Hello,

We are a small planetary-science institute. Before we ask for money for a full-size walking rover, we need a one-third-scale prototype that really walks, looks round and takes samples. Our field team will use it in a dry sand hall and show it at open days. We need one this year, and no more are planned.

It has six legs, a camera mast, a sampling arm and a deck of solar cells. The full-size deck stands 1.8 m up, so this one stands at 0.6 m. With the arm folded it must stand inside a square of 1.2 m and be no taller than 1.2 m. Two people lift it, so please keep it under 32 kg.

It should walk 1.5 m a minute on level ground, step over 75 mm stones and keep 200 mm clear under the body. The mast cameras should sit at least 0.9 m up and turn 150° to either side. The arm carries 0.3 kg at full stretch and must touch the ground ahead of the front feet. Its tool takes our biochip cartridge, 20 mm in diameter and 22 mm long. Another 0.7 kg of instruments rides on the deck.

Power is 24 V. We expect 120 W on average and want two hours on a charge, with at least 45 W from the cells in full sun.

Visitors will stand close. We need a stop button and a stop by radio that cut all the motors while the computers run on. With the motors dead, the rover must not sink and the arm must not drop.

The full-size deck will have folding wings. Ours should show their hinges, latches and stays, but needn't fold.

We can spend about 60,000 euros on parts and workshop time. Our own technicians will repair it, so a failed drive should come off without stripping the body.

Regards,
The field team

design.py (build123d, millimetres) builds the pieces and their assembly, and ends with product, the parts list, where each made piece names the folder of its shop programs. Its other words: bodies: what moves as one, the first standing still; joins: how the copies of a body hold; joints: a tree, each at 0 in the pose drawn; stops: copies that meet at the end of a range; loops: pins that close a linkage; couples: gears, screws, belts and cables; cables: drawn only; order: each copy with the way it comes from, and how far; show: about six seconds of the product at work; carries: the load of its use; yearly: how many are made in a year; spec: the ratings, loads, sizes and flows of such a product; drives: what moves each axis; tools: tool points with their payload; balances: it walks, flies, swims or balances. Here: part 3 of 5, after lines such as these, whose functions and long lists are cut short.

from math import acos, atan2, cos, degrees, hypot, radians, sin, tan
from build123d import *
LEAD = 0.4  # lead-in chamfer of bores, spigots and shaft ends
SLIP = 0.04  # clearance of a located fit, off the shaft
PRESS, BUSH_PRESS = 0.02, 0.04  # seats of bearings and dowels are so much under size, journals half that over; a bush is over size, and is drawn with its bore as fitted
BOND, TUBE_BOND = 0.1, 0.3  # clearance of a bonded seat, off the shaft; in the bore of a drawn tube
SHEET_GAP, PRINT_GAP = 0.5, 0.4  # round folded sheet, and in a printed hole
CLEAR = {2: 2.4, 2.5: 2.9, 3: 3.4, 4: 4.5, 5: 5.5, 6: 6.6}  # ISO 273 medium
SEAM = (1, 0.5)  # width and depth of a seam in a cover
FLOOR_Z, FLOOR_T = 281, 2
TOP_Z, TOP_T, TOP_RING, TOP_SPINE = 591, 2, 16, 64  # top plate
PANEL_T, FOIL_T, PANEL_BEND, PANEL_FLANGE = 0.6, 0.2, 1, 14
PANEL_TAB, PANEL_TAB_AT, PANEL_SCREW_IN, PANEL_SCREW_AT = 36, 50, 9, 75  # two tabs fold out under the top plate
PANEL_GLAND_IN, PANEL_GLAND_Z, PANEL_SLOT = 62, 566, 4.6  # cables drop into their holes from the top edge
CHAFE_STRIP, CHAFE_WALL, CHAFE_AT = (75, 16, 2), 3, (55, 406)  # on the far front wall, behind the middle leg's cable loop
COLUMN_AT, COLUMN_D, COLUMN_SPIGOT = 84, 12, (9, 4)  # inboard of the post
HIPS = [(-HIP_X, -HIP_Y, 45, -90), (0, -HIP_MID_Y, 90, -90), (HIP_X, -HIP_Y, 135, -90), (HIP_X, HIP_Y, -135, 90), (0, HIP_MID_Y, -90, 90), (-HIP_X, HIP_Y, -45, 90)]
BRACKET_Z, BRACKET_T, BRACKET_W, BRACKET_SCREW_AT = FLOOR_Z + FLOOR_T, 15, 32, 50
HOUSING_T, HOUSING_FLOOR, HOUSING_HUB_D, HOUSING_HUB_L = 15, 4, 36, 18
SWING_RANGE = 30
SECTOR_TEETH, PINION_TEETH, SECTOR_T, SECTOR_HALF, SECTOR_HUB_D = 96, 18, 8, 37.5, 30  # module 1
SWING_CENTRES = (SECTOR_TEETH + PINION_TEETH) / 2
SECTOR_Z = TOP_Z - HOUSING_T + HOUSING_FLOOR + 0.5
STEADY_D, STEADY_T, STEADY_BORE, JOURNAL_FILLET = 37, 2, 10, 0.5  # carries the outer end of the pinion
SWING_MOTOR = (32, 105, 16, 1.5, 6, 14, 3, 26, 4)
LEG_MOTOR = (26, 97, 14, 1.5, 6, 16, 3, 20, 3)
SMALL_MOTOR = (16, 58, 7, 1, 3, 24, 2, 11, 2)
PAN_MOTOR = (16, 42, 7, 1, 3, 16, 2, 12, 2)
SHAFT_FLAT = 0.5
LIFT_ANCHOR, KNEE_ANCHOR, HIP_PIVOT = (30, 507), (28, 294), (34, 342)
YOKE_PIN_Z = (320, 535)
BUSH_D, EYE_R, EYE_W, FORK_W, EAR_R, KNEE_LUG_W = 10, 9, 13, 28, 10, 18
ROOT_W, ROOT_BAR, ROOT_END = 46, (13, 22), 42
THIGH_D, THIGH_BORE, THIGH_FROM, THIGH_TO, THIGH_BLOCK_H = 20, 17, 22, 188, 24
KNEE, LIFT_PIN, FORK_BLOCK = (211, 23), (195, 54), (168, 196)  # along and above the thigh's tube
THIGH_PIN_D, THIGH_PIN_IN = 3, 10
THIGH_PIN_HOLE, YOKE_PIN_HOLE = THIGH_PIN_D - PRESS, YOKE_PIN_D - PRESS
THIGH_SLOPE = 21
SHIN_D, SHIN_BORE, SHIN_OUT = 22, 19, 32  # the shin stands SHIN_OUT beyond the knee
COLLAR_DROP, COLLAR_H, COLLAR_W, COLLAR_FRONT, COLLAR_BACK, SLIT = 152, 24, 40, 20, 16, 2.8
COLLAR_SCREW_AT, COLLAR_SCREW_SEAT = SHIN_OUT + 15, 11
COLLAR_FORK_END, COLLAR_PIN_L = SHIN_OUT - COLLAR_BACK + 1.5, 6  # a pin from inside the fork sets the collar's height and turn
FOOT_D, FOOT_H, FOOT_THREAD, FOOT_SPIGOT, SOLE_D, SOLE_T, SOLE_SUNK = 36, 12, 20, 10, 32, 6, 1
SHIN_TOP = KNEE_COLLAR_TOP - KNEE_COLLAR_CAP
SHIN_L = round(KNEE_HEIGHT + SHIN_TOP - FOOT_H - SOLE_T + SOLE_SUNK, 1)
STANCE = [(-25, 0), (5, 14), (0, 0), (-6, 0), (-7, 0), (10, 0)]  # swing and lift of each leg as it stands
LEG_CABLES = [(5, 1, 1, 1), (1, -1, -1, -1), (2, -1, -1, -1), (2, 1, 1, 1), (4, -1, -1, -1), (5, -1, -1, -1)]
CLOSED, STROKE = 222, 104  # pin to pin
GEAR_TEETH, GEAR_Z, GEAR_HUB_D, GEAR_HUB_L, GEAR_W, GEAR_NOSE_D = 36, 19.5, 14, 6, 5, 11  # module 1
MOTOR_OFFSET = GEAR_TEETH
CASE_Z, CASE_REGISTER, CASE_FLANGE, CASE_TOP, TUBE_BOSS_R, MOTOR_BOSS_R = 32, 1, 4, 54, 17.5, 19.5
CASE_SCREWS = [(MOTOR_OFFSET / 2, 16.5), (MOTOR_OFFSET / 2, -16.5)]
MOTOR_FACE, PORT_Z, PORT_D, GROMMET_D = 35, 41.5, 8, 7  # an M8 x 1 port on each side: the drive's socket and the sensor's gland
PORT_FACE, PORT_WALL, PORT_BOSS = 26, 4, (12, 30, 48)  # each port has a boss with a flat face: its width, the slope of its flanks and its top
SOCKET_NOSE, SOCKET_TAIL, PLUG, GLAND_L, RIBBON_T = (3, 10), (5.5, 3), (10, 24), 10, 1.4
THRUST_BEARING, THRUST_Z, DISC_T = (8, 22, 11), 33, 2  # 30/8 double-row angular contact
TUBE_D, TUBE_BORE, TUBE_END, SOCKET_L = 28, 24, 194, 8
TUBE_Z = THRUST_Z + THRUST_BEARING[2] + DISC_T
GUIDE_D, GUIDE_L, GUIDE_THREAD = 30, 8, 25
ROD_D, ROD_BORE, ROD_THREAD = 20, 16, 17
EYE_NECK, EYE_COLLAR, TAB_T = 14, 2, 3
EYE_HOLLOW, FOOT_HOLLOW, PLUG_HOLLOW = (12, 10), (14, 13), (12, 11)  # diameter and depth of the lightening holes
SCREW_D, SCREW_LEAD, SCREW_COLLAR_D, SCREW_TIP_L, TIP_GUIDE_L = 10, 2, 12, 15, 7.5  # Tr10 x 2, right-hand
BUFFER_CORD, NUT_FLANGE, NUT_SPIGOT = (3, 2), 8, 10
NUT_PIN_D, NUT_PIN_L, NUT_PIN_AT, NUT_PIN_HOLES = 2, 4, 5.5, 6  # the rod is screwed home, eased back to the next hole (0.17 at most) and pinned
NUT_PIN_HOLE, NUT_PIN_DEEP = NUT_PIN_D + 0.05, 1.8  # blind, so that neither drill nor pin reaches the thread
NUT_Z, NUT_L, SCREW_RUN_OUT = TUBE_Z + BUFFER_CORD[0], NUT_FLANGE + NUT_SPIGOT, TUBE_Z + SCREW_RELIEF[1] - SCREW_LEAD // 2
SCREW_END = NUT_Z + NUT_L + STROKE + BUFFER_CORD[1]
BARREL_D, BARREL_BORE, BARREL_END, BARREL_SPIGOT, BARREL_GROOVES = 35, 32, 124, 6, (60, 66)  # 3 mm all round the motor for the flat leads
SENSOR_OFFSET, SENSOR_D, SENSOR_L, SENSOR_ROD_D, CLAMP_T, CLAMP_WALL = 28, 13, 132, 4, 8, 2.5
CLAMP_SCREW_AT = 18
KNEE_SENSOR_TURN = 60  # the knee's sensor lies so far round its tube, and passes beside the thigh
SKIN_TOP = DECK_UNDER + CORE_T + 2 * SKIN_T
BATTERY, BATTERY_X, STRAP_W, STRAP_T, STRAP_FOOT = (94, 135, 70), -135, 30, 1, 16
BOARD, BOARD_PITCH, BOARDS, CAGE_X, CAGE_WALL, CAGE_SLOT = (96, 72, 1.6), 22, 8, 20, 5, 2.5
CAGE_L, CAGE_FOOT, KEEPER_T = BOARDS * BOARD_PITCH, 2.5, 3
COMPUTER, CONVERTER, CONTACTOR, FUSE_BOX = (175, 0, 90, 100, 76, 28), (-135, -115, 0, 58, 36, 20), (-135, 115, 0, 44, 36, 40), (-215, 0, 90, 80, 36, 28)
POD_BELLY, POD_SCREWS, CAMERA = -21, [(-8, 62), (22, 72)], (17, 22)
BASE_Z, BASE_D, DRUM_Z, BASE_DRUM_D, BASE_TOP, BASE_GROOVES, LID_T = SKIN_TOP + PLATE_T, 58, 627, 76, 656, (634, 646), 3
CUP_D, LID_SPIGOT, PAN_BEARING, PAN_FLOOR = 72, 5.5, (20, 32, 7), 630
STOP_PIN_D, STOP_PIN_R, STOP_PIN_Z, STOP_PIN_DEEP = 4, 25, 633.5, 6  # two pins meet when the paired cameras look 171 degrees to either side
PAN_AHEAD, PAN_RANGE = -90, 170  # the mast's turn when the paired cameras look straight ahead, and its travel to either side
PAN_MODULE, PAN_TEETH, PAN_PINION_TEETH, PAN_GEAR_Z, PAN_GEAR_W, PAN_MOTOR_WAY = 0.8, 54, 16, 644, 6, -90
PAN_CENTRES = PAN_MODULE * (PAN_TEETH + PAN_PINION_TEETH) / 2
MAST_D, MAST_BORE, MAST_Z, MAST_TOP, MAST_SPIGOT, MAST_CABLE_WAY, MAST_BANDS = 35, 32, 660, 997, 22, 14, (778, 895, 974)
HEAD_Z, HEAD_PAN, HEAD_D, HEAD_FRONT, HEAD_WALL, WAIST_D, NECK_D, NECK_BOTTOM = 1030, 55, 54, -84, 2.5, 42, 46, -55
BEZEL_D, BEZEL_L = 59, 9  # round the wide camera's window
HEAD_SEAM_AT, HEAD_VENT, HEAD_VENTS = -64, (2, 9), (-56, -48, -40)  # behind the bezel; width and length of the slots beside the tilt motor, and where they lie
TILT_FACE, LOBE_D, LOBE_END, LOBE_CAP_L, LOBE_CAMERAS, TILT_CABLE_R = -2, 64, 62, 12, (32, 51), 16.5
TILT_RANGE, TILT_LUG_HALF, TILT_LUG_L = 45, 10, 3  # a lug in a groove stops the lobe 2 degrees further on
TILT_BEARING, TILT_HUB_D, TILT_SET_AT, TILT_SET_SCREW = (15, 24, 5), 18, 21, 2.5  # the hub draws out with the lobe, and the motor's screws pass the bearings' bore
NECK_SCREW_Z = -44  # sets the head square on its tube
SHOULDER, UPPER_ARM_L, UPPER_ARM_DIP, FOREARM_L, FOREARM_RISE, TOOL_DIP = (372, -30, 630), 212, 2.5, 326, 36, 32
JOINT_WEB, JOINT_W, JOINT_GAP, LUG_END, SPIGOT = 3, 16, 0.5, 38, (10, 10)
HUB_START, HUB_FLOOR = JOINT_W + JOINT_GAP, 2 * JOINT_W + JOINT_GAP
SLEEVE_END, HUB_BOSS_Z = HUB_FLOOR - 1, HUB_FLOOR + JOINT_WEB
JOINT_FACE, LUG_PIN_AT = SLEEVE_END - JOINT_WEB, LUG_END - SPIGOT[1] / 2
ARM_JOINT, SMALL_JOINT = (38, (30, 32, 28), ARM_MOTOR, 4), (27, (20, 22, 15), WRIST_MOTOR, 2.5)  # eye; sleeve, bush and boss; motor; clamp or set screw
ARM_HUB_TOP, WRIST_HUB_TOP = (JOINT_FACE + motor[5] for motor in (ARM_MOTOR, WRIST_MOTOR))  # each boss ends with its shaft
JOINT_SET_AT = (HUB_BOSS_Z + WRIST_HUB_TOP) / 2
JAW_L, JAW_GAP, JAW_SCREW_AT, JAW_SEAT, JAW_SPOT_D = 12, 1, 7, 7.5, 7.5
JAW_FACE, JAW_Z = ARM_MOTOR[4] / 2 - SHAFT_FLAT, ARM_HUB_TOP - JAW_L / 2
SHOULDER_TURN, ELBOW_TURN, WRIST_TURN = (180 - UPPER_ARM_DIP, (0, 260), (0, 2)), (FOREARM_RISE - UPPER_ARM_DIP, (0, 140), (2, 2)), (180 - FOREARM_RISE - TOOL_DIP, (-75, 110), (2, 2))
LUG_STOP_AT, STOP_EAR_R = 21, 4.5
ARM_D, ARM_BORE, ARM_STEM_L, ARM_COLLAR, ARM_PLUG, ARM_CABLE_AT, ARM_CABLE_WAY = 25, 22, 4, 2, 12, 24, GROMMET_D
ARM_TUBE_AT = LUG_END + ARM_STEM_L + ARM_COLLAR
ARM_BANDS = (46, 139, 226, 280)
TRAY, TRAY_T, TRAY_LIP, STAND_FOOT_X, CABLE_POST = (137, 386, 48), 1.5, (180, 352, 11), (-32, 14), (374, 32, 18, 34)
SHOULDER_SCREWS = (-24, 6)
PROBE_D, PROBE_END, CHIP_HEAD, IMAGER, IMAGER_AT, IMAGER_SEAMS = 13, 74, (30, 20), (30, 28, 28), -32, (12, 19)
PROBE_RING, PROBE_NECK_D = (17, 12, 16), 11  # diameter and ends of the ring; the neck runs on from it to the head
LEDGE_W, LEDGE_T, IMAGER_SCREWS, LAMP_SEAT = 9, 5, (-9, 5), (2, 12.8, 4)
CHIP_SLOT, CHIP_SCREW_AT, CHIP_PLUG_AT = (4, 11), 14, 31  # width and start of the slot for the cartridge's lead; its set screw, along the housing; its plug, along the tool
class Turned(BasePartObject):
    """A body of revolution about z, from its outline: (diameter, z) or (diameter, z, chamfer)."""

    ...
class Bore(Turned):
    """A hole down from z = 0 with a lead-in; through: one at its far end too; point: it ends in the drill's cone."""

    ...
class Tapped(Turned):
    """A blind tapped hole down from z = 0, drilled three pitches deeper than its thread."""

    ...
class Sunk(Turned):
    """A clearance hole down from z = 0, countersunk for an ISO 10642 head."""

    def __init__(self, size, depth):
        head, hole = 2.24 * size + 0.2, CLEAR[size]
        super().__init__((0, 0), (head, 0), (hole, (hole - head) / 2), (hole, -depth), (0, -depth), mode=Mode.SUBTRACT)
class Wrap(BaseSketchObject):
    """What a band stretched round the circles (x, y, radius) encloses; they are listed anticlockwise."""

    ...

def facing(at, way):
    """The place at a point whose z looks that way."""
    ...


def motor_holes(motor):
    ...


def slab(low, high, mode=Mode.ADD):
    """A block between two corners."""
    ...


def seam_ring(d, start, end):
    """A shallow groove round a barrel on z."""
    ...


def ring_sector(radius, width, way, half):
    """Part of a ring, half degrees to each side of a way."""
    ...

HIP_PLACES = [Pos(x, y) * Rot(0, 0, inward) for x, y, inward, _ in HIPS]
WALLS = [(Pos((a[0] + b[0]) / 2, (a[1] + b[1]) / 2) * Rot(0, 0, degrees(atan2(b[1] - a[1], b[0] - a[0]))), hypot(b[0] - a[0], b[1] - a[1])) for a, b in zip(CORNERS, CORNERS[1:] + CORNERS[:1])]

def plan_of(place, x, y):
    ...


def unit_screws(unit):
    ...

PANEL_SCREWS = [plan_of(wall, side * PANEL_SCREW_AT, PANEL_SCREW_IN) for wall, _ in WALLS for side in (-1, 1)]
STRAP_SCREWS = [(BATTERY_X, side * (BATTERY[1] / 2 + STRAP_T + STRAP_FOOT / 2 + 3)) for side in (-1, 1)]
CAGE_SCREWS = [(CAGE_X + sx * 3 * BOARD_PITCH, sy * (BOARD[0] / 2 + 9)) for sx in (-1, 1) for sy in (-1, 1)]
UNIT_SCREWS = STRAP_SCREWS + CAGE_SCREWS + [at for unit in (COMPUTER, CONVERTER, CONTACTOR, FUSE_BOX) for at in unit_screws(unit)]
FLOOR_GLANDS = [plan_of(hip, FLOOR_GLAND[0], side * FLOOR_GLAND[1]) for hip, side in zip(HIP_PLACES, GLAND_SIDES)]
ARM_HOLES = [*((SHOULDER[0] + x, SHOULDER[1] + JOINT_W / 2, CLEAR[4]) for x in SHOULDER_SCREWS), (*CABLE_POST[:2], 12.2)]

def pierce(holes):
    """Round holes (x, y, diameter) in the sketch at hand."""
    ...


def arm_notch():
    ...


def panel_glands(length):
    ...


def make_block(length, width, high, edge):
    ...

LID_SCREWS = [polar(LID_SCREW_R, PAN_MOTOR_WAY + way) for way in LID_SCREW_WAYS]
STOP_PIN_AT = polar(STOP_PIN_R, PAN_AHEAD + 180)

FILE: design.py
def tilt_seat():
    """At the place at hand, from the motor's face along its shaft: pilot, screw holes and the seat of two bearings."""
    bore, seat, width = TILT_BEARING
    with Locations((0, 0, JOINT_W)):
        Bore(seat + PRINT_GAP, 2 * width)
        Bore(seat - 2.2, 2 * width + 0.4, lead=0)
        Bore(bore + PRINT_GAP, JOINT_W - JOINT_WEB, lead=0)
        Bore(SMALL_MOTOR[2] + PRINT_GAP, JOINT_W, lead=0)
        with Locations(*motor_holes(SMALL_MOTOR)):
            Bore(CLEAR[SMALL_MOTOR[6]], JOINT_W, lead=0)


ALONG_X = Rot(0, 90, 0)


def make_head_shell():
    """Origin where the axes of pan and tilt cross; the tilt axis is x."""
    waist, socket = TILT_FACE + JOINT_W, MAST_TOP - HEAD_Z
    with BuildPart() as shell:
        with Locations(ALONG_X):
            Turned((0, HEAD_FRONT), (BEZEL_D, HEAD_FRONT), (BEZEL_D, HEAD_FRONT + BEZEL_L), (HEAD_D, HEAD_FRONT + 2 * BEZEL_L), (HEAD_D, -16), (WAIST_D, waist - 4), (WAIST_D, waist), (0, waist))
        fillet(shell.edges().filter_by(GeomType.CIRCLE).group_by(Axis.X)[0], 2.5)
        fillet([e for e in shell.edges().filter_by(GeomType.CIRCLE) if HEAD_FRONT + 3 < e.arc_center.X < HEAD_FRONT + 3 * BEZEL_L], 20)
        fillet([e for e in shell.edges().filter_by(GeomType.CIRCLE) if abs(e.arc_center.X + 16) < 0.1], 40)
        Turned((0, NECK_BOTTOM), (NECK_D, NECK_BOTTOM, 1), (NECK_D, socket + 3), (WAIST_D - 15, -8), (0, -8))
        with Locations(ALONG_X):  # room for the camera and the tilt motor
            Turned((0, HEAD_FRONT), (HEAD_D - 2 * HEAD_WALL, HEAD_FRONT), (HEAD_D - 2 * HEAD_WALL, HEAD_FRONT + CAMERA[1]), (HEAD_D - 3 * HEAD_WALL, HEAD_FRONT + CAMERA[1]), (HEAD_D - 3 * HEAD_WALL, -18), (WAIST_D - 2, TILT_FACE), (0, TILT_FACE), mode=Mode.SUBTRACT)
            Turned((0, waist), (WAIST_D + 1, waist), (LOBE_D + 1, waist + 6), (LOBE_D + 1, NECK_D), (0, NECK_D), mode=Mode.SUBTRACT)  # the lobe turns here
            seam_ring(HEAD_D, HEAD_SEAM_AT, HEAD_SEAM_AT + SEAM[0])
        with BuildSketch(Plane.XZ):
            with Locations(*((x, 0) for x in HEAD_VENTS)):
                SlotOverall(HEAD_VENT[1], HEAD_VENT[0], rotation=90)
        extrude(amount=HEAD_D, mode=Mode.SUBTRACT)
        with Locations(facing((0, 0, NECK_BOTTOM), (0, 0, -1))):
            Bore(MAST_D + 0.3, socket - NECK_BOTTOM)
            Bore(MAST_BORE - 4, socket - NECK_BOTTOM + 4, lead=0)
        with Locations(facing((0, NECK_D / 2, NECK_SCREW_Z), (0, 1, 0))):
            Sunk(3, NECK_D / 2)
        with Locations(facing((-9, 0, socket), (0, 0, -1))):
            Bore(10, 18, lead=0)
        with Locations(Pos(TILT_FACE, 0, 0) * ALONG_X):
            tilt_seat()  # the bearings are bonded in, centred by the hub on its shaft
        for way, half, deep in ((90, TILT_RANGE + 10, JOINT_W), (-90, TILT_RANGE + TILT_LUG_HALF + 2, TILT_LUG_L)):  # the lobe's cable and its lug swing in these
            extrude(Plane.YZ.offset(waist) * ring_sector(TILT_CABLE_R, 4.4, way, half), amount=deep, dir=(-1, 0, 0), mode=Mode.SUBTRACT)
    return shell.part


LOBE_START = TILT_FACE + JOINT_W + JOINT_GAP
LOBE_EYES = [facing((x, LOBE_D / 2 - 0.5, 0), (0, 1, 0)) for x in LOBE_CAMERAS]


def make_camera_lobe():
    with BuildPart() as lobe:
        with Locations(ALONG_X):
            Turned((0, LOBE_START), (WAIST_D, LOBE_START), (LOBE_D, LOBE_START + 6), (LOBE_D, LOBE_END), (0, LOBE_END))
        fillet([e for e in lobe.edges().filter_by(GeomType.CIRCLE) if abs(e.arc_center.X - LOBE_START - 6) < 0.1], 4)
        with Locations(ALONG_X):
            Turned((0, LOBE_START + 9), (LOBE_D - 2 * HEAD_WALL, LOBE_START + 9), (LOBE_D - 2 * HEAD_WALL, LOBE_END), (0, LOBE_END), mode=Mode.SUBTRACT)
            for x in (LOBE_END - 20.5, LOBE_END - 1):
                Turned((LOBE_D - 1.4, x - 0.7), (LOBE_D + 1, x - 0.7), (LOBE_D + 1, x + 1), (LOBE_D - 1.4, x + 1), mode=Mode.SUBTRACT)
        slab((LOBE_START + 8, LOBE_D / 2 - CAMERA[1] - 2.5, -CAMERA[0] / 2 - 2), (LOBE_END - 0.5, LOBE_D / 2 - 3.5, CAMERA[0] / 2 + 2))
        extrude(Plane.YZ.offset(LOBE_START) * ring_sector(TILT_CABLE_R, 3.2, -90, TILT_LUG_HALF), amount=TILT_LUG_L, dir=(-1, 0, 0))
        with Locations(*LOBE_EYES):
            Bore(CAMERA[0] + 0.3, CAMERA[1], lead=0)
            Bore(8, CAMERA[1] + 3, lead=0)
            Cylinder(CAMERA[0] / 2 + 0.15, 4, mode=Mode.SUBTRACT)
        with Locations(facing((LOBE_START, 0, 0), (-1, 0, 0))):
            Bore(TILT_HUB_D + PRINT_GAP, 8)
        with Locations(facing((LOBE_START, 0, TILT_CABLE_R), (-1, 0, 0))):
            Bore(4.5, 10, lead=0)
        with Locations(facing((TILT_FACE + TILT_SET_AT, -LOBE_D / 2, 0), (0, -1, 0))):  # way to the set screw
            Bore(3, LOBE_D / 2, lead=0)
    return lobe.part


def make_lobe_cap():
    spigot = LOBE_D - 2 * HEAD_WALL - 0.3
    with BuildPart() as cap:
        Turned((0, LOBE_CAP_L), (LOBE_D - 1, LOBE_CAP_L), (LOBE_D - 1, 0), (0, 0))
        fillet(cap.edges().group_by(Axis.Z)[-1], 10)
        Turned((0, 0), (spigot, 0), (spigot, -0.4), (0, -0.4))
        Turned((0, -1), (spigot - 4, -1), (spigot - 4, LOBE_CAP_L - 2.5, 6), (0, LOBE_CAP_L - 2.5), mode=Mode.SUBTRACT)
    return cap.part


def make_tilt_hub():
    (bore, _, width), shaft = TILT_BEARING, SMALL_MOTOR[4]
    start, top, journal = JOINT_W - 2 * width, HUB_START + 8, bore - SLIP / 2
    with BuildPart() as hub:
        Turned((shaft, start, 0.3), (journal, start, LEAD), (journal, JOINT_W), (bore + 2, JOINT_W), (bore + 2, HUB_START), (TILT_HUB_D, HUB_START), (TILT_HUB_D, top, LEAD), (shaft, top))
        with Locations(facing((TILT_HUB_D / 2, 0, TILT_SET_AT), (1, 0, 0))):
            Bore(TILT_SET_SCREW, TILT_HUB_D / 2, lead=0)
    return hub.part


# ================================================================ arm
def lug_socket(start):
    """The seat of a tube end in a lug; the cross pin keeps the link's two axes parallel."""
    with Locations(facing((LUG_END, 0, start + JOINT_W / 2), (1, 0, 0))):
        Bore(SPIGOT[0], SPIGOT[1] + 0.5)
    with Locations((LUG_PIN_AT, 0, start + JOINT_W)):
        Bore(THIGH_PIN_HOLE, JOINT_W, lead=0)


def stop_spots(turn):
    """Where the two stop pins stand in an eye."""
    way, span, beyond = turn
    return [plan_of(Rot(0, 0, way + end + side * more), LUG_STOP_AT, side * (JOINT_W + STOP_PIN_D) / 2) for side, end, more in zip((-1, 1), span, beyond)]


def motor_sleeve(joint, turn):
    """On the eye at hand: the sleeve that holds the gearhead and carries the hub, and the holes of the stop pins."""
    _, (sleeve, *_), motor, _ = joint
    Turned((0, JOINT_W), (sleeve, JOINT_W), (sleeve, SLEEVE_END, LEAD), (0, SLEEVE_END))
    with Locations(facing((0, 0, 0), (0, 0, -1))):
        Bore(motor[0] + 0.3, JOINT_FACE)
        Bore(motor[2], JOINT_FACE + motor[3] + 0.3, lead=0)
        Bore(motor[4] + 1, SLEEVE_END, lead=0)
    with Locations(*((x, y, SLEEVE_END) for x, y in motor_holes(motor))):
        Sunk(motor[6], JOINT_WEB)
    with Locations(*((x, y, JOINT_W) for x, y in stop_spots(turn))):
        Bore(STOP_PIN_D - PRESS, JOINT_W, lead=0)


def hub_cup(joint, top):
    """On the hub at hand: the seat of its bush, and the boss that the motor's shaft drives."""
    _, (_, seat, boss), motor, _ = joint
    Turned((0, HUB_FLOOR), (seat + 3, HUB_FLOOR), (seat + 3, HUB_BOSS_Z), (boss, HUB_BOSS_Z), (boss, top), (0, top))
    with Locations(facing((0, 0, HUB_START), (0, 0, -1))):
        Bore(seat, JOINT_W)
    with Locations(facing((0, 0, HUB_FLOOR), (0, 0, -1))):
        Bore(motor[4], top - HUB_FLOOR, lead=0.3)


def eye_plan(d, ear=None):
    with BuildSketch() as plan:
        Wrap((0, 0, d / 2), (*ear, STOP_EAR_R)) if ear else Circle(d / 2)
        Rectangle(LUG_END, JOINT_W, align=(Align.MIN, Align.CENTER))
        fillet([v for v in plan.vertices() if 1 < v.X < LUG_END - 1 and abs(abs(v.Y) - JOINT_W / 2) < 0.01], 3.5)
    return plan.sketch


def make_motor_eye(joint, turn):
    with BuildPart() as eye:
        extrude(eye_plan(joint[0], stop_spots(turn)[1]), amount=JOINT_W)
        motor_sleeve(joint, turn)
        lug_socket(0)
    return eye.part


def make_elbow_eye():
    return make_motor_eye(ARM_JOINT, ELBOW_TURN)


def make_wrist_eye():
    return make_motor_eye(SMALL_JOINT, WRIST_TURN)


def make_shoulder_stand():
    """Its y points down to the deck."""
    drop, (back, front) = SHOULDER[2] - SKIN_TOP - TRAY_T, STAND_FOOT_X
    with BuildPart() as stand:
        with BuildSketch():
            Wrap((0, 0, ARM_JOINT[0] / 2), (front - 2, drop - 2, 2), (back + 2, drop - 2, 2), (back + 2, drop - 13, 2))
        extrude(amount=JOINT_W)
        motor_sleeve(ARM_JOINT, SHOULDER_TURN)
        with Locations(*(facing((x, drop, JOINT_W / 2), (0, 1, 0)) for x in SHOULDER_SCREWS)):
            Tapped(4)
    return stand.part


def make_arm_hub():
    """Its boss is cut away on +y, where the jaw closes it."""
    d, split = ARM_JOINT[0], JAW_FACE - JAW_GAP
    with BuildPart() as hub:
        extrude(Pos(0, 0, HUB_START) * eye_plan(d), amount=JOINT_W, dir=(0, 0, 1))
        hub_cup(ARM_JOINT, ARM_HUB_TOP)
        slab((-d, split, HUB_BOSS_Z), (d, d, ARM_HUB_TOP), Mode.SUBTRACT)
        with Locations(*(facing((side * JAW_SCREW_AT, split, JAW_Z), (0, 1, 0)) for side in (-1, 1))):
            Bore(ARM_JOINT[3], d / 2, lead=0)
        lug_socket(HUB_START)
    return hub.part


def make_hub_jaw():
    """z = 0 is the plane of its two screws."""
    _, (*_, boss), _, screw = ARM_JOINT
    with BuildPart() as jaw:
        with BuildSketch():
            Circle(boss / 2)
            with Locations((0, JAW_FACE)):
                Rectangle(boss, boss, align=(Align.CENTER, Align.MIN), mode=Mode.INTERSECT)
        extrude(amount=JAW_L / 2, both=True)
        with Locations(*(facing((side * JAW_SCREW_AT, boss / 2, 0), (0, 1, 0)) for side in (-1, 1))):
            Bore(JAW_SPOT_D, boss / 2 - JAW_SEAT, lead=0)
            Bore(CLEAR[screw], boss / 2, lead=0)
    return jaw.part


def make_tool_carrier():
    """The wrist's hub, with a ledge behind for the imager and a seat above for the lamp."""
    d, (*_, boss), _, screw = SMALL_JOINT
    start, radius = HUB_START, d / 2
    with BuildPart() as carrier:
        with BuildSketch(Plane.XY.offset(start)) as plan:
            add(eye_plan(d))
            with Locations((IMAGER_AT - IMAGER[0] / 2, 0)):
                Rectangle(IMAGER[0] / 2 - IMAGER_AT, LEDGE_T, align=(Align.MIN, Align.MAX))
            fillet([v for v in plan.vertices() if -radius - 0.1 < v.X < -radius / 2], 2.1)
            with Locations((0, LAMP_SEAT[1])):
                Rectangle(4 * radius, radius, align=(Align.CENTER, Align.MIN), mode=Mode.SUBTRACT)
        extrude(amount=JOINT_W)
        slab((-3 * IMAGER[0], -radius, start), (-radius - 4, radius, start + JOINT_W - LEDGE_W), Mode.SUBTRACT)  # passes beside the forearm
        hub_cup(SMALL_JOINT, WRIST_HUB_TOP)
        with Locations(facing((0, -boss / 2, JOINT_SET_AT), (0, -1, 0))):
            Bore(screw, boss / 2, lead=0)
        lug_socket(start)
        with Locations(*(facing((IMAGER_AT + x, 0, start + JOINT_W - LEDGE_W / 2), (0, 1, 0)) for x in IMAGER_SCREWS)):
            Bore(CLEAR[3], LEDGE_T, lead=0)
    return carrier.part


def spigot():
    return [(0, -SPIGOT[1]), (SPIGOT[0] - SLIP, -SPIGOT[1], LEAD), (SPIGOT[0] - SLIP, 0)]


def cross_hole(z, d):
    with Locations(facing((0, ARM_D, z), (0, 1, 0))):
        Bore(d, 2 * ARM_D, lead=0)

def make_tube_end():
    plug, end = ARM_BORE - TUBE_BOND, ARM_STEM_L + ARM_COLLAR + ARM_PLUG
    with BuildPart() as stem:
        Turned(*spigot(), (JOINT_W, 0), (JOINT_W, ARM_STEM_L), (ARM_D, ARM_STEM_L, 1), (ARM_D, ARM_STEM_L + ARM_COLLAR), (plug, ARM_STEM_L + ARM_COLLAR), (plug, end, LEAD), (0, end))
        with Locations((0, 0, end)):
            Bore(*PLUG_HOLLOW, lead=0, point=True)
        cross_hole(-SPIGOT[1] / 2, THIGH_PIN_D)
        cross_hole(end - ARM_PLUG / 2, THIGH_PIN_HOLE)
    return stem.part


def make_arm_tube(centres):
    length = centres - 2 * ARM_TUBE_AT
    with BuildPart() as tube:
        Turned((ARM_BORE, 0), (ARM_D, 0), (ARM_D, length), (ARM_BORE, length))
        with Locations(*(facing((0, ARM_D / 2, z), (0, 1, 0)) for z in (ARM_CABLE_AT, length - ARM_CABLE_AT))):
            Bore(ARM_CABLE_WAY, ARM_D / 2, lead=0)
        for z in (ARM_PLUG / 2, length - ARM_PLUG / 2):
            cross_hole(z, THIGH_PIN_D)
    return tube.part


def make_upper_arm():
    return make_arm_tube(UPPER_ARM_L)


def make_forearm():
    return make_arm_tube(FOREARM_L)


def make_probe_shaft():
    length, (ring, start, end) = PROBE_END - LUG_END, PROBE_RING
    with BuildPart() as shaft:
        Turned(*spigot(), (PROBE_D, 0, LEAD), (PROBE_D, start), (ring, start, LEAD), (ring, end, LEAD), (PROBE_NECK_D, end), (PROBE_NECK_D, length), (10 - BOND, length), (10 - BOND, length + 5, LEAD), (0, length + 5))
        cross_hole(-SPIGOT[1] / 2, THIGH_PIN_D)
    return shaft.part


def make_chip_housing():
    d, length = CHIP_HEAD
    with BuildPart() as housing:
        Turned((10, 0), (d, 0, 3), (d, length, 0.5), (20 + BOND, length, LEAD), (20 + BOND, 8), (10, 8))
        width, start = CHIP_SLOT
        with BuildSketch(Plane.XZ):  # the lead slides out with the cartridge
            Wrap((0, start, width / 2), (0, length + width, width / 2))
        extrude(amount=-d, mode=Mode.SUBTRACT)
        with Locations(facing((0, -d / 2, CHIP_SCREW_AT), (0, -1, 0))):
            Bore(3, d / 2, lead=0)
    return housing.part


def make_imager():
    with BuildPart() as imager:
        add(make_block(*IMAGER, 2))
        with BuildSketch(*(Plane.XY.offset(z) for z in IMAGER_SEAMS)):
            Rectangle(IMAGER[0] + 1, IMAGER[1] + 1)
            RectangleRounded(IMAGER[0] - 2 * SEAM[1], IMAGER[1] - 2 * SEAM[1], 2 - SEAM[1], mode=Mode.SUBTRACT)
        extrude(amount=SEAM[0], mode=Mode.SUBTRACT)
        with Locations(*(facing((x, (IMAGER[1] - LEDGE_W) / 2, 0), (0, 0, -1)) for x in IMAGER_SCREWS)):
            Bore(3, 6, lead=0)
    return imager.part


def make_arm_tray():
    (start, end, half), (lip_from, lip_to, lip) = TRAY, TRAY_LIP
    flat = half - 2 * TRAY_T
    with BuildPart() as tray:
        with BuildSketch():
            with Locations(((start + end) / 2, 0)):
                Rectangle(end - start, 2 * flat)
            add(arm_notch(), mode=Mode.SUBTRACT)
            pierce(ARM_HOLES)
        extrude(amount=TRAY_T)
        with BuildSketch(Plane.YZ.offset(lip_from)):
            with Locations((0, lip)):
                RectangleRounded(2 * half, 2 * lip, 2 * TRAY_T)
                RectangleRounded(2 * (half - TRAY_T), 2 * (lip - TRAY_T), TRAY_T, mode=Mode.SUBTRACT)
                Rectangle(4 * half, lip, align=(Align.CENTER, Align.MIN), mode=Mode.SUBTRACT)
            Rectangle(2 * flat, 4 * lip, mode=Mode.SUBTRACT)
        extrude(amount=lip_to - lip_from)
    return tray.part


def make_cable_post():
    *_, d, high = CABLE_POST
    with BuildPart() as post:
        Turned((GROMMET_D, -9), (12, -9, LEAD), (12, 0), (d, 0), (d, high, 3), (GROMMET_D, high))
    return post.part


# ================================================================ where each copy goes, in the order of assembly
UP, DOWN, PLUS_X, MINUS_X, PLUS_Y, MINUS_Y = (0, 0, 1), (0, 0, -1), (1, 0, 0), (-1, 0, 0), (0, 1, 0), (0, -1, 0)
HERE = Location()
places, bodies = {}, {"frame": []}
joins, joints, stops, loops, couples, drives, cables, order = [], [], [], [], [], [], [], []


def point(frame, at=(0, 0, 0)):
    return list((frame * Pos(*at)).position)


def direction(frame, way):
    return list((frame * Pos(*way)).position - frame.position)


def copy_of(piece, body, place):
    places.setdefault(piece, []).append(place)
    name = f"{piece}-{len(places[piece])}"
    bodies.setdefault(body, []).append(name)
    return name


class Bench:
    """Steps of assembly, given in one frame; with a name, a group that is built aside."""

    def __init__(self, frame, steps=None, name=None):
        self.frame, self.steps, self.name = frame, [] if steps is None else steps, name

    def step(self, names, way, travel):
        how = {"from": direction(self.frame, way), "travel": travel} if way else {}
        self.steps.append({"put": names, **how})

    def put(self, piece, body, spots=HERE, way=None, travel=20):
        """One copy, or a list of copies that go in the same way."""
        names = [copy_of(piece, body, self.frame * spot) for spot in (spots if isinstance(spots, list) else [spots])]
        self.step(names, way, travel)
        return names if isinstance(spots, list) else names[0]

    def screw(self, piece, body, spots, way, travel=25):
        """Screws, nuts or pins at these points, whose z looks the way they come from."""
        return self.put(piece, body, [facing(spot, way) for spot in spots], way, travel)

    def unit(self, pieces, way, travel):
        """The parts (piece, body, spot) of one bought unit."""
        names = [copy_of(piece, body, self.frame * spot) for piece, body, spot in pieces]
        self.step(names, way, travel)
        return names

    def bearing(self, kind, fixed, turning, spot, way, travel=30):
        return self.unit([(f"{kind} outer ring", fixed, spot), (f"{kind} inner ring", turning, spot)], way, travel)

    def gearmotor(self, kind, fixed, turning, spot, turn, way, travel=40):
        return self.unit([(f"{kind} gearmotor", fixed, spot), (f"{kind} gearmotor shaft", turning, spot * Rot(0, 0, turn))], way, travel)

    def fit(self, group, way, travel):
        self.steps.append({"group": group.name, "steps": group.steps})
        self.step(["@" + group.name], way, travel)


def joint(name, on, moves, frame, at, axis, span=None, kind="hinge", **more):
    joints.append({"name": name, "type": kind, "on": on, "moves": moves, "at": point(frame, at), "axis": direction(frame, axis), **({"range": span} if span else {}), **more})


def in_plane(r, z, slope=0):
    """A place in a leg's plane, whose x dips by slope."""
    return Pos(r, 0, z) * Rot(0, slope, 0)


def bush_pair(bench, piece, body, holder, at, width):
    """A flanged bush pressed into each side of a pivot's eye, up to its flange."""
    for side in (1, -1):
        joins.append([bench.screw(piece, body, [(at[0], side * width / 2, at[1])], (0, side, 0), 10)[0], holder, "press"])


def sensor_turn(flip, cable_side):
    """The knee's sensor is turned toward its gland, which lies opposite the drive's socket."""
    return Rot(0, 0, flip * cable_side * KNEE_SENSOR_TURN)


def fit_gear(bench, body):
    """A spur gear, with its set screw on the flat that looks along the bench's x."""
    gear = bench.put("Spur gear", body, Pos(0, 0, GEAR_Z), DOWN)
    bench.screw("Set screw M3", body, [(LEG_MOTOR[4] / 2 - SHAFT_FLAT + 4, 0, GEAR_Z + GEAR_HUB_L / 2)], PLUS_X, 10)
    return gear


def build_actuator(name, carrier, leg, anchor, pin, flip, cable_side):
    """The actuator between two points of a leg's plane; flip puts its motor underneath."""
    run, rise = pin[0] - anchor[0], pin[1] - anchor[1]
    length = hypot(run, rise)
    out = length - CLOSED
    frame = leg * in_plane(*anchor, degrees(atan2(run, rise))) * Rot(0, 0, 0 if flip else 180)
    case, rod, screw, rotor = (f"{name} {part}" for part in ("cylinder", "rod", "screw", "motor"))
    b, z = Bench(frame, name=f"{name} actuator"), lambda at: Pos(0, 0, at)
    motor_at, motor_turn = Pos(MOTOR_OFFSET, 0, 0), 180 / GEAR_TEETH

    b.put("Gear case", case)
    b.bearing("Screw bearing", case, screw, z(THRUST_Z), UP)
    spindle = b.put("Lead screw", screw, Rot(0, 0, 180), UP, 45)
    wheel = fit_gear(Bench(frame * Rot(0, 0, 180), b.steps), screw)
    b.screw("Screw lock nut", screw, [(0, 0, GEAR_Z)], DOWN, 10)
    disc = b.put("Bearing disc", case, z(TUBE_Z - DISC_T), UP, 150)
    rear_buffer = b.put("Rear buffer", case, z(TUBE_Z + BUFFER_CORD[0] / 2), UP, 150)
    r = Bench(frame * Rot(0, 0, 360 * (NUT_Z + out - SCREW_RUN_OUT) / SCREW_LEAD), b.steps)  # nut and rod are turned as the thread has run them on
    nut = r.put("Drive nut", rod, z(NUT_Z + out), UP, round(SCREW_END + SCREW_TIP_L - NUT_Z - out + 2))
    b.steps[-1].update(lead=SCREW_LEAD, at=point(frame))
    front_buffer = b.put("Front buffer", screw, z(SCREW_END - BUFFER_CORD[1] / 2), UP)
    b.put("Tip guide", screw, z(SCREW_END), UP)
    b.put("Pin nut", screw, z(SCREW_END + TIP_GUIDE_L), UP)
    ram = r.put("Rod", rod, z(NUT_Z + NUT_FLANGE + out), UP, 150)
    joins.append([r.screw("Nut pin", rod, [(0, ROD_THREAD / 2 - NUT_PIN_DEEP, NUT_Z + NUT_FLANGE + NUT_PIN_AT + out)], PLUS_Y, 10)[0], ram, "press"])
    tube = b.put("Outer tube", case, z(TUBE_Z), UP, 240)
    s = Bench(frame * sensor_turn(flip, cable_side), b.steps)
    clamp = s.put("Sensor clamp", case, z(TUBE_END - CLAMP_T), UP, 110)
    nose = Bench(frame, name=f"{name} rod guide")
    nose.put("Rod guide", case, z(TUBE_END))
    nose.put("Wiper", case, z(TUBE_END + GUIDE_L - 4), UP, 10)
    b.fit(nose, UP, 110)
    tab_z = length - EYE_NECK - EYE_COLLAR - TAB_T
    s.put("Sensor tab", rod, z(tab_z), UP)
    eye = b.put("Rod eye", rod, z(length), UP)
    sensor = s.unit([("Stroke sensor", case, Pos(-SENSOR_OFFSET, 0, TUBE_END)), ("Stroke sensor rod", rod, Pos(-SENSOR_OFFSET, 0, tab_z))], DOWN, 130)
    s.screw("Cap screw M3x16", case, [(-CLAMP_SCREW_AT, SENSOR_D / 2 + CLAMP_WALL, TUBE_END - CLAMP_T / 2)], PLUS_Y)
    # Socket and gland go in while the motor's seat is empty: the pigtail turns freely with its socket, and the sensor's lead is drawn through by hand.
    for piece, side in (("Drive socket", cable_side), ("Sensor gland", -cable_side)):
        b.screw(piece, case, [(MOTOR_OFFSET, side * PORT_FACE, PORT_Z)], (0, side, 0), 10)
    motor = b.gearmotor("Leg", case, rotor, motor_at * z(MOTOR_FACE) * Rot(180, 0, 0), -motor_turn, UP)
    b.screw("Motor screw M3", case, [(MOTOR_OFFSET + x, -y, CASE_Z - CASE_REGISTER) for x, y in motor_holes(LEG_MOTOR)], DOWN)
    pinion = fit_gear(Bench(frame * motor_at * Rot(0, 0, motor_turn), b.steps), rotor)
    cover = b.put("Gear cover", case, HERE, DOWN)
    b.screw("Cap screw M4x12", case, [(x, y, CASE_Z + CASE_FLANGE) for x, y in CASE_SCREWS], UP, 35)
    joins.append([b.put("Lead plug", case, motor_at * z(MOTOR_FACE + LEG_MOTOR[1]), UP), motor[0], "glue"])  # adhesive tape
    b.put("Motor barrel", case, motor_at * z(CASE_TOP), UP, 100)
    b.put("Barrel cap", case, motor_at * z(BARREL_END), UP, 30)
    b.screw("Drive plug", case, [(MOTOR_OFFSET, cable_side * (PORT_FACE + SOCKET_NOSE[0] + 1), PORT_Z)], (0, cable_side, 0), 10)
    for body, at, holder in ((case, 0, cover), (rod, length, eye)):
        bush_pair(b, "Eye bush", body, holder, (0, at), EYE_W)
    joins.extend([[rear_buffer, disc, "glue"], [clamp, tube, "clamp"], [clamp, sensor[0], "clamp"]])

    span = [round(-out, 2), round(STROKE - out, 2)]
    joint(f"{name} trunnion", carrier, case, leg, (anchor[0], 0, anchor[1]), PLUS_Y)
    joint(name, case, rod, frame, (0, 0, TUBE_END), UP, span, "slide")
    joint(screw, case, screw, frame, (0, 0, THRUST_Z), UP)
    joint(rotor, case, rotor, frame, (MOTOR_OFFSET, 0, MOTOR_FACE), UP)
    stops.extend([{"joint": name, "at": span[0], "between": [nut, rear_buffer]}, {"joint": name, "at": span[1], "between": [nut, front_buffer]}])
    couples.append({"follows": screw, "drive": name, "ratio": -360 / SCREW_LEAD, "between": [spindle, nut]})
    couples.append({"follows": rotor, "drive": screw, "ratio": -1, "between": [pinion, wheel]})
    drives.append({"joint": name, "by": motor, "rated": 500, "peak": 800, "speed": 14, "brake": False})  # 25 W and 19:1 give 0.45 N m at 420 rpm, the peak at 2 A; the greased screw locks itself
    return b, rod


def pin_joint(bench, body, r, z, pin="Fork pin", width=FORK_W):
    bench.screw(pin, body, [(r, width / 2, z)], PLUS_Y, width + 60)
    bench.screw("Pin nut", body, [(r, -width / 2, z)], MINUS_Y, 60)


def build_brackets():
    for hip in HIP_PLACES:
        b = Bench(hip, order)
        bracket = b.put("Hip bracket", "frame", Pos(0, 0, BRACKET_Z), UP)
        b.screw("Button screw M6x16", "frame", [(BRACKET_SCREW_AT, 0, FLOOR_Z)], DOWN)
        b.put("Column", "frame", Pos(COLUMN_AT, 0, BRACKET_Z + BRACKET_T), UP)
        b.screw("Button screw M6x30", "frame", [(COLUMN_AT, 0, FLOOR_Z)], DOWN, 35)
        joins.append([b.put("Post bush", "frame", Pos(0, 0, BRACKET_Z + BRACKET_T), UP), bracket, "press"])


def build_hip(n):
    """Post and swing drive of leg n."""
    x, y, inward, square = HIPS[n - 1]
    swing = STANCE[n - 1][0]
    hip, leg = Pos(x, y) * Rot(0, 0, inward), Pos(x, y) * Rot(0, 0, square + swing)
    post_body, rotor = f"leg {n} post", f"leg {n} swing motor"
    b = Bench(hip, order)

    p = Bench(leg, name=post_body)
    post = p.put("Hip post", post_body)
    yokes = [p.put("Lower yoke", post_body, HERE, DOWN, 80), p.put("Upper yoke", post_body, HERE, UP, 110)]
    for pin, held in zip(p.screw("Yoke pin", post_body, [(0, -FORK_W / 2, z) for z in YOKE_PIN_Z], PLUS_Y, 35), yokes):
        joins.append([pin, held, "press"])
    bush_pair(p, "Hip bush", post_body, yokes[0], HIP_PIVOT, FORK_W)
    b.fit(p, UP, 30)

    h = Bench(hip, name=f"leg {n} swing drive")
    housing = h.put("Hip housing", "frame", Pos(0, 0, TOP_Z))
    joins.append([h.screw("Post bush", "frame", [(0, 0, TOP_Z - HOUSING_T - HOUSING_HUB_L)], DOWN)[0], housing, "press"])
    turn = -swing * SECTOR_TEETH / PINION_TEETH + 180 / PINION_TEETH
    motor = h.gearmotor("Swing", "frame", rotor, Pos(SWING_CENTRES, 0, TOP_Z - HOUSING_T), turn, DOWN)
    h.screw("Motor screw M3", "frame", [(SWING_CENTRES + u, v, TOP_Z - HOUSING_T + HOUSING_FLOOR) for u, v in motor_holes(SWING_MOTOR)], UP)
    pinion = h.put("Swing pinion", rotor, Pos(SWING_CENTRES, 0, SECTOR_Z) * Rot(0, 0, turn), UP)
    joins.append([pinion, motor[1], "glue"])  # the flat drives it; retaining compound holds it on
    b.fit(h, UP, 50)
    b.screw("Cap screw M6x16", "frame", [(COLUMN_AT, 0, TOP_Z - 6.5)], UP)
    sector = b.put("Swing sector", post_body, Pos(0, 0, SECTOR_Z) * Rot(0, 0, swing), UP)
    joins.append([sector, post, "glue"])  # retaining compound on the flats
    b.put("Pinion steady", "frame", Pos(SWING_CENTRES, 0, TOP_Z - 0.1 - STEADY_T), UP)

    name = f"leg {n} swing"
    joint(name, "frame", post_body, hip, (0, 0, HIP_PIVOT[1]), UP, [-SWING_RANGE - swing, SWING_RANGE - swing])
    joint(rotor, "frame", rotor, hip, (SWING_CENTRES, 0, SECTOR_Z), UP)
    couples.append({"follows": rotor, "drive": name, "ratio": -SECTOR_TEETH / PINION_TEETH, "between": [pinion, sector]})
    drives.append({"joint": name, "by": motor, "rated": 25, "peak": 30, "speed": 7, "brake": False})  # 4.9 N m at 6.2 rpm on the pinion, the peak at 0.65 A; hardened teeth, packed with grease
    return hip, leg


def build_leg(n, leg):
    """Thigh, shin and the two actuators of leg n; gives the actuators' frames."""
    post, thigh_body, shin_body = f"leg {n} post", f"leg {n} thigh", f"leg {n} shin"
    thigh = in_plane(*HIP_PIVOT, THIGH_SLOPE - STANCE[n - 1][1])
    (knee_r, _, knee_z), (lift_r, _, lift_z) = ((thigh * Pos(x, 0, z)).position for x, z in (KNEE, LIFT_PIN))
    b = Bench(leg, order)

    t = Bench(leg * thigh, name=thigh_body)
    root = t.put("Thigh root", thigh_body)
    tube = t.put("Thigh tube", thigh_body, Pos(THIGH_FROM, 0, 0) * Rot(0, 90, 0), PLUS_X, 30)
    fork = t.put("Knee fork", thigh_body, HERE, PLUS_X, 30)
    pins = t.screw("Tube pin", thigh_body, [(x, -FORK_W / 2, 0) for x in (THIGH_FROM + THIGH_PIN_IN, THIGH_TO - THIGH_PIN_IN)], PLUS_Y, 35)
    joins.extend([[tube, root, "glue"], [tube, fork, "glue"], [pins[0], root, "press"], [pins[1], fork, "press"]])
    b.fit(t, PLUS_X, 40)
    pin_joint(b, thigh_body, *HIP_PIVOT, "Hip pin", ROOT_W)

    collar_pin = knee_r, knee_z - COLLAR_DROP
    knee, knee_rod = build_actuator(f"leg {n} knee", post, leg, KNEE_ANCHOR, collar_pin, True, LEG_CABLES[n - 1][3])
    b.fit(knee, (0.8, 0, -0.6), 60)
    pin_joint(b, post, *KNEE_ANCHOR)

    s = Bench(leg * in_plane(knee_r, knee_z), name=shin_body)
    shin = s.put("Shin", shin_body, Pos(SHIN_OUT, 0, SHIN_TOP))
    collar = s.put("Lower collar", shin_body, Pos(0, 0, -COLLAR_DROP), UP, 190)
    joins.append([s.screw("Collar pin", shin_body, [(COLLAR_FORK_END + COLLAR_PIN_L, 0, -COLLAR_DROP)], MINUS_X, 40)[0], collar, "press"])
    s.screw("Cap screw M4x25", shin_body, [(COLLAR_SCREW_AT, COLLAR_SCREW_SEAT, -COLLAR_DROP)], PLUS_Y, 40)
    cap = s.put("Knee collar", shin_body, HERE, UP, 35)
    pin = s.screw("Tube pin", shin_body, [(SHIN_OUT, -FORK_W / 2, SHIN_TOP - THIGH_PIN_IN)], PLUS_Y, 35)[0]
    bush_pair(s, "Hip bush", shin_body, cap, (0, 0), KNEE_LUG_W)
    foot = s.put("Foot", shin_body, Pos(SHIN_OUT, 0, SHIN_TOP - SHIN_L), DOWN)
    sole = s.put("Sole", shin_body, Pos(SHIN_OUT, 0, SHIN_TOP - SHIN_L - FOOT_H + SOLE_SUNK), DOWN)
    joins.extend([[collar, shin, "clamp"], [cap, shin, "glue"], [pin, cap, "press"], [sole, foot, "glue"]])
    b.fit(s, PLUS_X, 40)
    pin_joint(b, thigh_body, knee_r, knee_z)
    pin_joint(b, shin_body, *collar_pin)
    joint(f"leg {n} hip pivot", post, thigh_body, leg, (HIP_PIVOT[0], 0, HIP_PIVOT[1]), MINUS_Y)
    joint(f"leg {n} knee pivot", thigh_body, shin_body, leg, (knee_r, 0, knee_z), MINUS_Y)

    lift, lift_rod = build_actuator(f"leg {n} lift", post, leg, LIFT_ANCHOR, (lift_r, lift_z), False, LEG_CABLES[n - 1][2])
    b.fit(lift, (0.7, 0, 0.7), 60)
    pin_joint(b, post, *LIFT_ANCHOR)
    pin_joint(b, thigh_body, lift_r, lift_z)
    for rod, driven, (r, z) in ((lift_rod, thigh_body, (lift_r, lift_z)), (knee_rod, shin_body, collar_pin)):
        loops.append({"between": [rod, driven], "at": point(leg, (r, 0, z)), "axis": direction(leg, PLUS_Y)})
    return lift.frame, knee.frame


def build_floor():
    """The floor plate with all that stands on it."""
    b, floor = Bench(HERE, order), FLOOR_Z + FLOOR_T
    on_floor = lambda spots, above: [(x, y, floor + above) for x, y in spots]
    plate = b.put("Floor plate", "frame", Pos(0, 0, FLOOR_Z))
    for spots, above, way in ((PANEL_SCREWS, 0, UP), (UNIT_SCREWS, -FLOOR_T, DOWN)):
        joins.extend([nut, plate, "press"] for nut in b.screw("Clinch nut", "frame", on_floor(spots, above), way, 10))
    joins.extend([grip, plate, "press"] for grip in b.screw("Floor grip", "frame", on_floor(FLOOR_GLANDS, 0), UP))
    joins.append([b.put("Battery", "frame", Pos(BATTERY_X, 0, floor), UP), plate, "glue"])  # hook-and-loop tape, which lets go
    b.put("Battery strap", "frame", Pos(BATTERY_X, 0, floor), UP, 90)
    b.screw("Button screw M3x5", "frame", on_floor(STRAP_SCREWS, STRAP_T), UP)
    for name, unit in (("Computer", COMPUTER), ("Converter", CONVERTER), ("Contactor", CONTACTOR), ("Fuse box", FUSE_BOX)):
        b.put(name, "frame", Pos(*unit[:2], floor) * Rot(0, 0, unit[2]), UP)
        b.screw("Button screw M3x6", "frame", on_floor(unit_screws(unit), 2), UP)
    b.put("Card cage", "frame", Pos(CAGE_X, 0, floor), UP)
    b.screw("Button screw M3x6", "frame", on_floor(CAGE_SCREWS, CAGE_FOOT), UP)
    b.put("Drive board", "frame", BOARD_PLACES, UP, 90)
    rails, top = [side * (BOARD[0] / 2 - CAGE_SLOT + 1) for side in (-1, 1)], CAGE_FOOT + BOARD[1] + 0.3
    b.put("Board keeper", "frame", [Pos(CAGE_X, y, floor + top) for y in rails], UP)
    b.screw("Tapping screw 2.9x9.5", "frame", on_floor([(CAGE_X + side * (CAGE_L / 2 + 4), y) for side in (-1, 1) for y in rails], top + KEEPER_T), UP)


def build_walls(kind, numbers):
    """The side panels go on before the legs; the end panels last, and come off for service."""
    for k in numbers:
        wall, length = WALLS[k]
        w = Bench(wall, name=f"wall {k + 1}")
        panel = w.put(f"{kind} panel", "frame")
        foil = w.put(f"{kind} foil", "frame", Pos(0, -PANEL_T) * Rot(90, 0, 0), MINUS_Y)
        joins.append([foil, panel, "glue"])
        if k == CHAFE_WALL:
            joins.append([w.put("Chafe strip", "frame", Pos(CHAFE_AT[0], -PANEL_T - FOIL_T, CHAFE_AT[1]) * Rot(90, 0, 0), MINUS_Y), foil, "glue"])
        for x in panel_glands(length):
            gripped = any(k == number and x * side > 0 for number, side, *_ in LEG_CABLES)
            joins.append([w.screw("Cable grip" if gripped else "Grommet", "frame", [(x, -PANEL_T, PANEL_GLAND_Z)], MINUS_Y)[0], panel, "press"])
        Bench(wall, order).fit(w, (0, -1, -0.05), 150)
        Bench(wall, order).screw("Button screw M3x5", "frame", [(side * PANEL_SCREW_AT, PANEL_SCREW_IN, FLOOR_Z - PANEL_T) for side in (-1, 1)], DOWN)


def direct_drive(name, fixed, turning, frame, motor, span, rated, peak, speed, brake=False):
    joint(name, fixed, turning, frame, (0, 0, JOINT_W), UP, list(span))
    drives.append({"joint": name, "by": motor, "rated": rated, "peak": peak, "speed": speed, "brake": brake})


def lock_hub(b, body, frame, motor, size, z):
    """Drives a hub's set screw onto the flat of the motor's shaft, which looks along the frame's x."""
    Bench(frame, b.steps).screw(f"Set screw M{size}x6", body, [(motor[4] / 2 - SHAFT_FLAT + 6, 0, z)], PLUS_X, 40)


def clamp_hub(b, body, hub, shaft):
    """Draws a hub's jaw onto the flat of the motor's shaft, which looks along the bench's y."""
    jaw = b.put("Hub jaw", body, Pos(0, 0, JAW_Z), PLUS_Y)
    b.screw("Cap screw M4x16", body, [(side * JAW_SCREW_AT, JAW_SEAT, JAW_Z) for side in (-1, 1)], PLUS_Y)
    joins.extend([[hub, shaft, "clamp"], [jaw, shaft, "clamp"]])


def build_mast():
    b = Bench(MAST, name="mast")
    base = b.put("Mast base", "frame")
    upper = b.bearing("Pan bearing", "frame", "mast", Pos(0, 0, PAN_FLOOR - PAN_BEARING[2]), UP, 50)
    joins.append([b.put("Stop pin", "frame", Pos(*STOP_PIN_AT, PAN_FLOOR - STOP_PIN_DEEP), UP, 40), base, "press"])
    s = Bench(MAST * Rot(0, 0, HEAD_PAN), name="mast spindle")
    spindle = s.put("Mast spindle", "mast")
    joins.append([s.screw("Stop arm", "mast", [(MAST_CABLE_WAY / 2 + 0.5, 0, STOP_PIN_Z)], PLUS_X)[0], spindle, "press"])
    # The spindle is pressed in while the lower seat is empty: a tube reaches up through it and backs the upper bearing's inner ring.
    b.fit(s, UP, 60)
    # The lower bearing follows under a flat mandrel that bears on both its rings, with the base's rim and the spindle's top on a stepped anvil.
    lower = b.bearing("Pan bearing", "frame", "mast", Pos(0, 0, BASE_Z), DOWN, 50)
    for outer, inner in (upper, lower):
        joins.extend([[outer, base, "press"], [inner, spindle, "press"]])

    lid = Bench(MAST * Rot(0, 0, PAN_MOTOR_WAY), name="pan drive")
    face = Pos(PAN_CENTRES, 0, BASE_TOP + LID_T) * Rot(180, 0, 0)
    turn = 180 / PAN_PINION_TEETH - (HEAD_PAN - PAN_MOTOR_WAY) * PAN_TEETH / PAN_PINION_TEETH
    lid.put("Mast lid", "frame", Pos(0, 0, BASE_TOP))
    motor = lid.gearmotor("Pan", "frame", "pan motor", face, -turn, UP)
    lid.screw("Cap screw M2x6", "frame", [(PAN_CENTRES + x, y, BASE_TOP) for x, y in motor_holes(PAN_MOTOR)], DOWN)
    pinion = lid.put("Pan pinion", "pan motor", Pos(PAN_CENTRES, 0, PAN_GEAR_Z) * Rot(0, 0, turn), DOWN)
    joins.extend([[pinion, motor[1], "glue"], [lid.put("Small can", "frame", face, UP, 50), motor[0], "glue"]])
    b.fit(lid, UP, 60)
    b.screw("Sunk screw M3x25", "frame", [(x, y, BASE_TOP + LID_T) for x, y in LID_SCREWS], UP, 30)
    joint("mast pan", "frame", "mast", MAST, (0, 0, PAN_FLOOR), UP, [PAN_AHEAD - HEAD_PAN + side * PAN_RANGE for side in (-1, 1)])
    joint("pan motor", "frame", "pan motor", lid.frame, (PAN_CENTRES, 0, PAN_GEAR_Z), UP)
    couples.append({"follows": "pan motor", "drive": "mast pan", "ratio": -PAN_TEETH / PAN_PINION_TEETH, "between": [pinion, spindle]})
    drives.append({"joint": "mast pan", "by": motor, "rated": 0.5, "peak": 0.8, "speed": 30, "brake": False})

    m = Bench(MAST * Rot(0, 0, HEAD_PAN), b.steps)
    tube = m.put("Mast tube", "mast", Pos(0, 0, MAST_Z), UP, 50)
    m.screw("Sunk screw M3x6", "mast", [(0, MAST_D / 2, MAST_Z + MAST_SPIGOT / 2)], PLUS_Y)
    for z in MAST_BANDS:
        joins.append([m.put("Mast band", "mast", Pos(0, 0, z), UP, MAST_TOP + 10 - z), tube, "press"])
    joins.append([tube, spindle, "glue"])

    h, tilt = Bench(HEAD, name="head"), HEAD * Pos(TILT_FACE, 0, 0) * ALONG_X
    shell = h.put("Head shell", "mast")
    t = Bench(tilt, h.steps)
    motor = t.gearmotor("Small", "mast", "camera lobe", HERE, -90, DOWN, 110)
    t.screw("Cap screw M2x6", "mast", [(x, y, JOINT_WEB) for x, y in motor_holes(SMALL_MOTOR)], UP)
    for k in (2, 1):
        joins.append([t.bearing("Small bearing", "mast", "camera lobe", Pos(0, 0, JOINT_W - k * TILT_BEARING[2]), UP)[0], shell, "glue"])
    direct_drive("head tilt", "mast", "camera lobe", tilt, motor, (-TILT_RANGE, TILT_RANGE), 0.5, 0.7, 30)  # the peak at 0.2 A
    hub = t.put("Tilt hub", "camera lobe", Rot(0, 0, -90), UP)
    lobe = h.put("Camera lobe", "camera lobe", HERE, PLUS_X)
    lock_hub(h, "camera lobe", tilt * Rot(0, 0, -90), SMALL_MOTOR, TILT_SET_SCREW, TILT_SET_AT)
    cameras = h.put("Camera", "camera lobe", LOBE_EYES, PLUS_Y, 30)
    cap = h.put("Lobe cap", "camera lobe", Pos(LOBE_END, 0, 0) * ALONG_X, PLUS_X)
    wide = h.screw("Wide camera", "mast", [(HEAD_FRONT, 0, 0)], MINUS_X, 30)[0]
    # Hub and shell are set in epoxy; cap and cameras in silicone, which a knife parts.
    joins.extend([[hub, lobe, "glue"], [cap, lobe, "glue"], [wide, shell, "glue"], [shell, tube, "glue"], *([camera, lobe, "glue"] for camera in cameras)])
    b.fit(h, UP, 40)
    m.screw("Motor screw M3", "mast", [(0, NECK_D / 2, HEAD_Z + NECK_SCREW_Z)], PLUS_Y)
    return b


def spigot_place(x, way):
    """The place of a spigot along a link's x, with its cross hole along the joint's axis."""
    return Plane((x, 0, 0), x_dir=PLUS_Y, z_dir=way).location


def pin_lug(link, body, lug, stem, x, side=1):
    pin = link.screw("Lug pin", body, [(x, 0, -side * JOINT_W / 2)], (0, 0, side), 20)[0]
    joins.extend([[stem, lug, "glue"], [pin, lug, "press"]])


def build_link(link, body, hub, tube, length):
    """From a hub along its x: tube end, tube, tube end, all bonded and pinned; gives the last."""
    first = link.put("Tube end", body, spigot_place(LUG_END, PLUS_X), PLUS_X)
    pin_lug(link, body, hub, first, LUG_PIN_AT)
    side = 1 if tube == "Upper arm" else -1
    pipe = link.put(tube, body, Pos(ARM_TUBE_AT, 0, 0) * ALONG_X * Rot(0, 0, 90 * side), PLUS_X)
    for x in ARM_BANDS if tube == "Forearm" else ():
        joins.append([link.screw("Arm band", body, [(x, 0, 0)], PLUS_X, length - x)[0], pipe, "press"])
    ways = [(x, 0, side * ARM_D / 2) for x in (ARM_TUBE_AT + ARM_CABLE_AT, length - ARM_TUBE_AT - ARM_CABLE_AT)]
    joins.extend([grommet, pipe, "press"] for grommet in link.screw("Grommet", body, ways, (0, 0, side), 5))
    last = link.put("Tube end", body, spigot_place(length - LUG_END, MINUS_X), PLUS_X)
    pins = link.screw("Plug pin", body, [(x, 0, -side * (ARM_D - 1) / 2) for x in (ARM_TUBE_AT + ARM_PLUG / 2, length - ARM_TUBE_AT - ARM_PLUG / 2)], (0, 0, side), 30)
    for end, pin in zip((first, last), pins):
        joins.extend([[end, pipe, "glue"], [pin, end, "press"]])
    return last
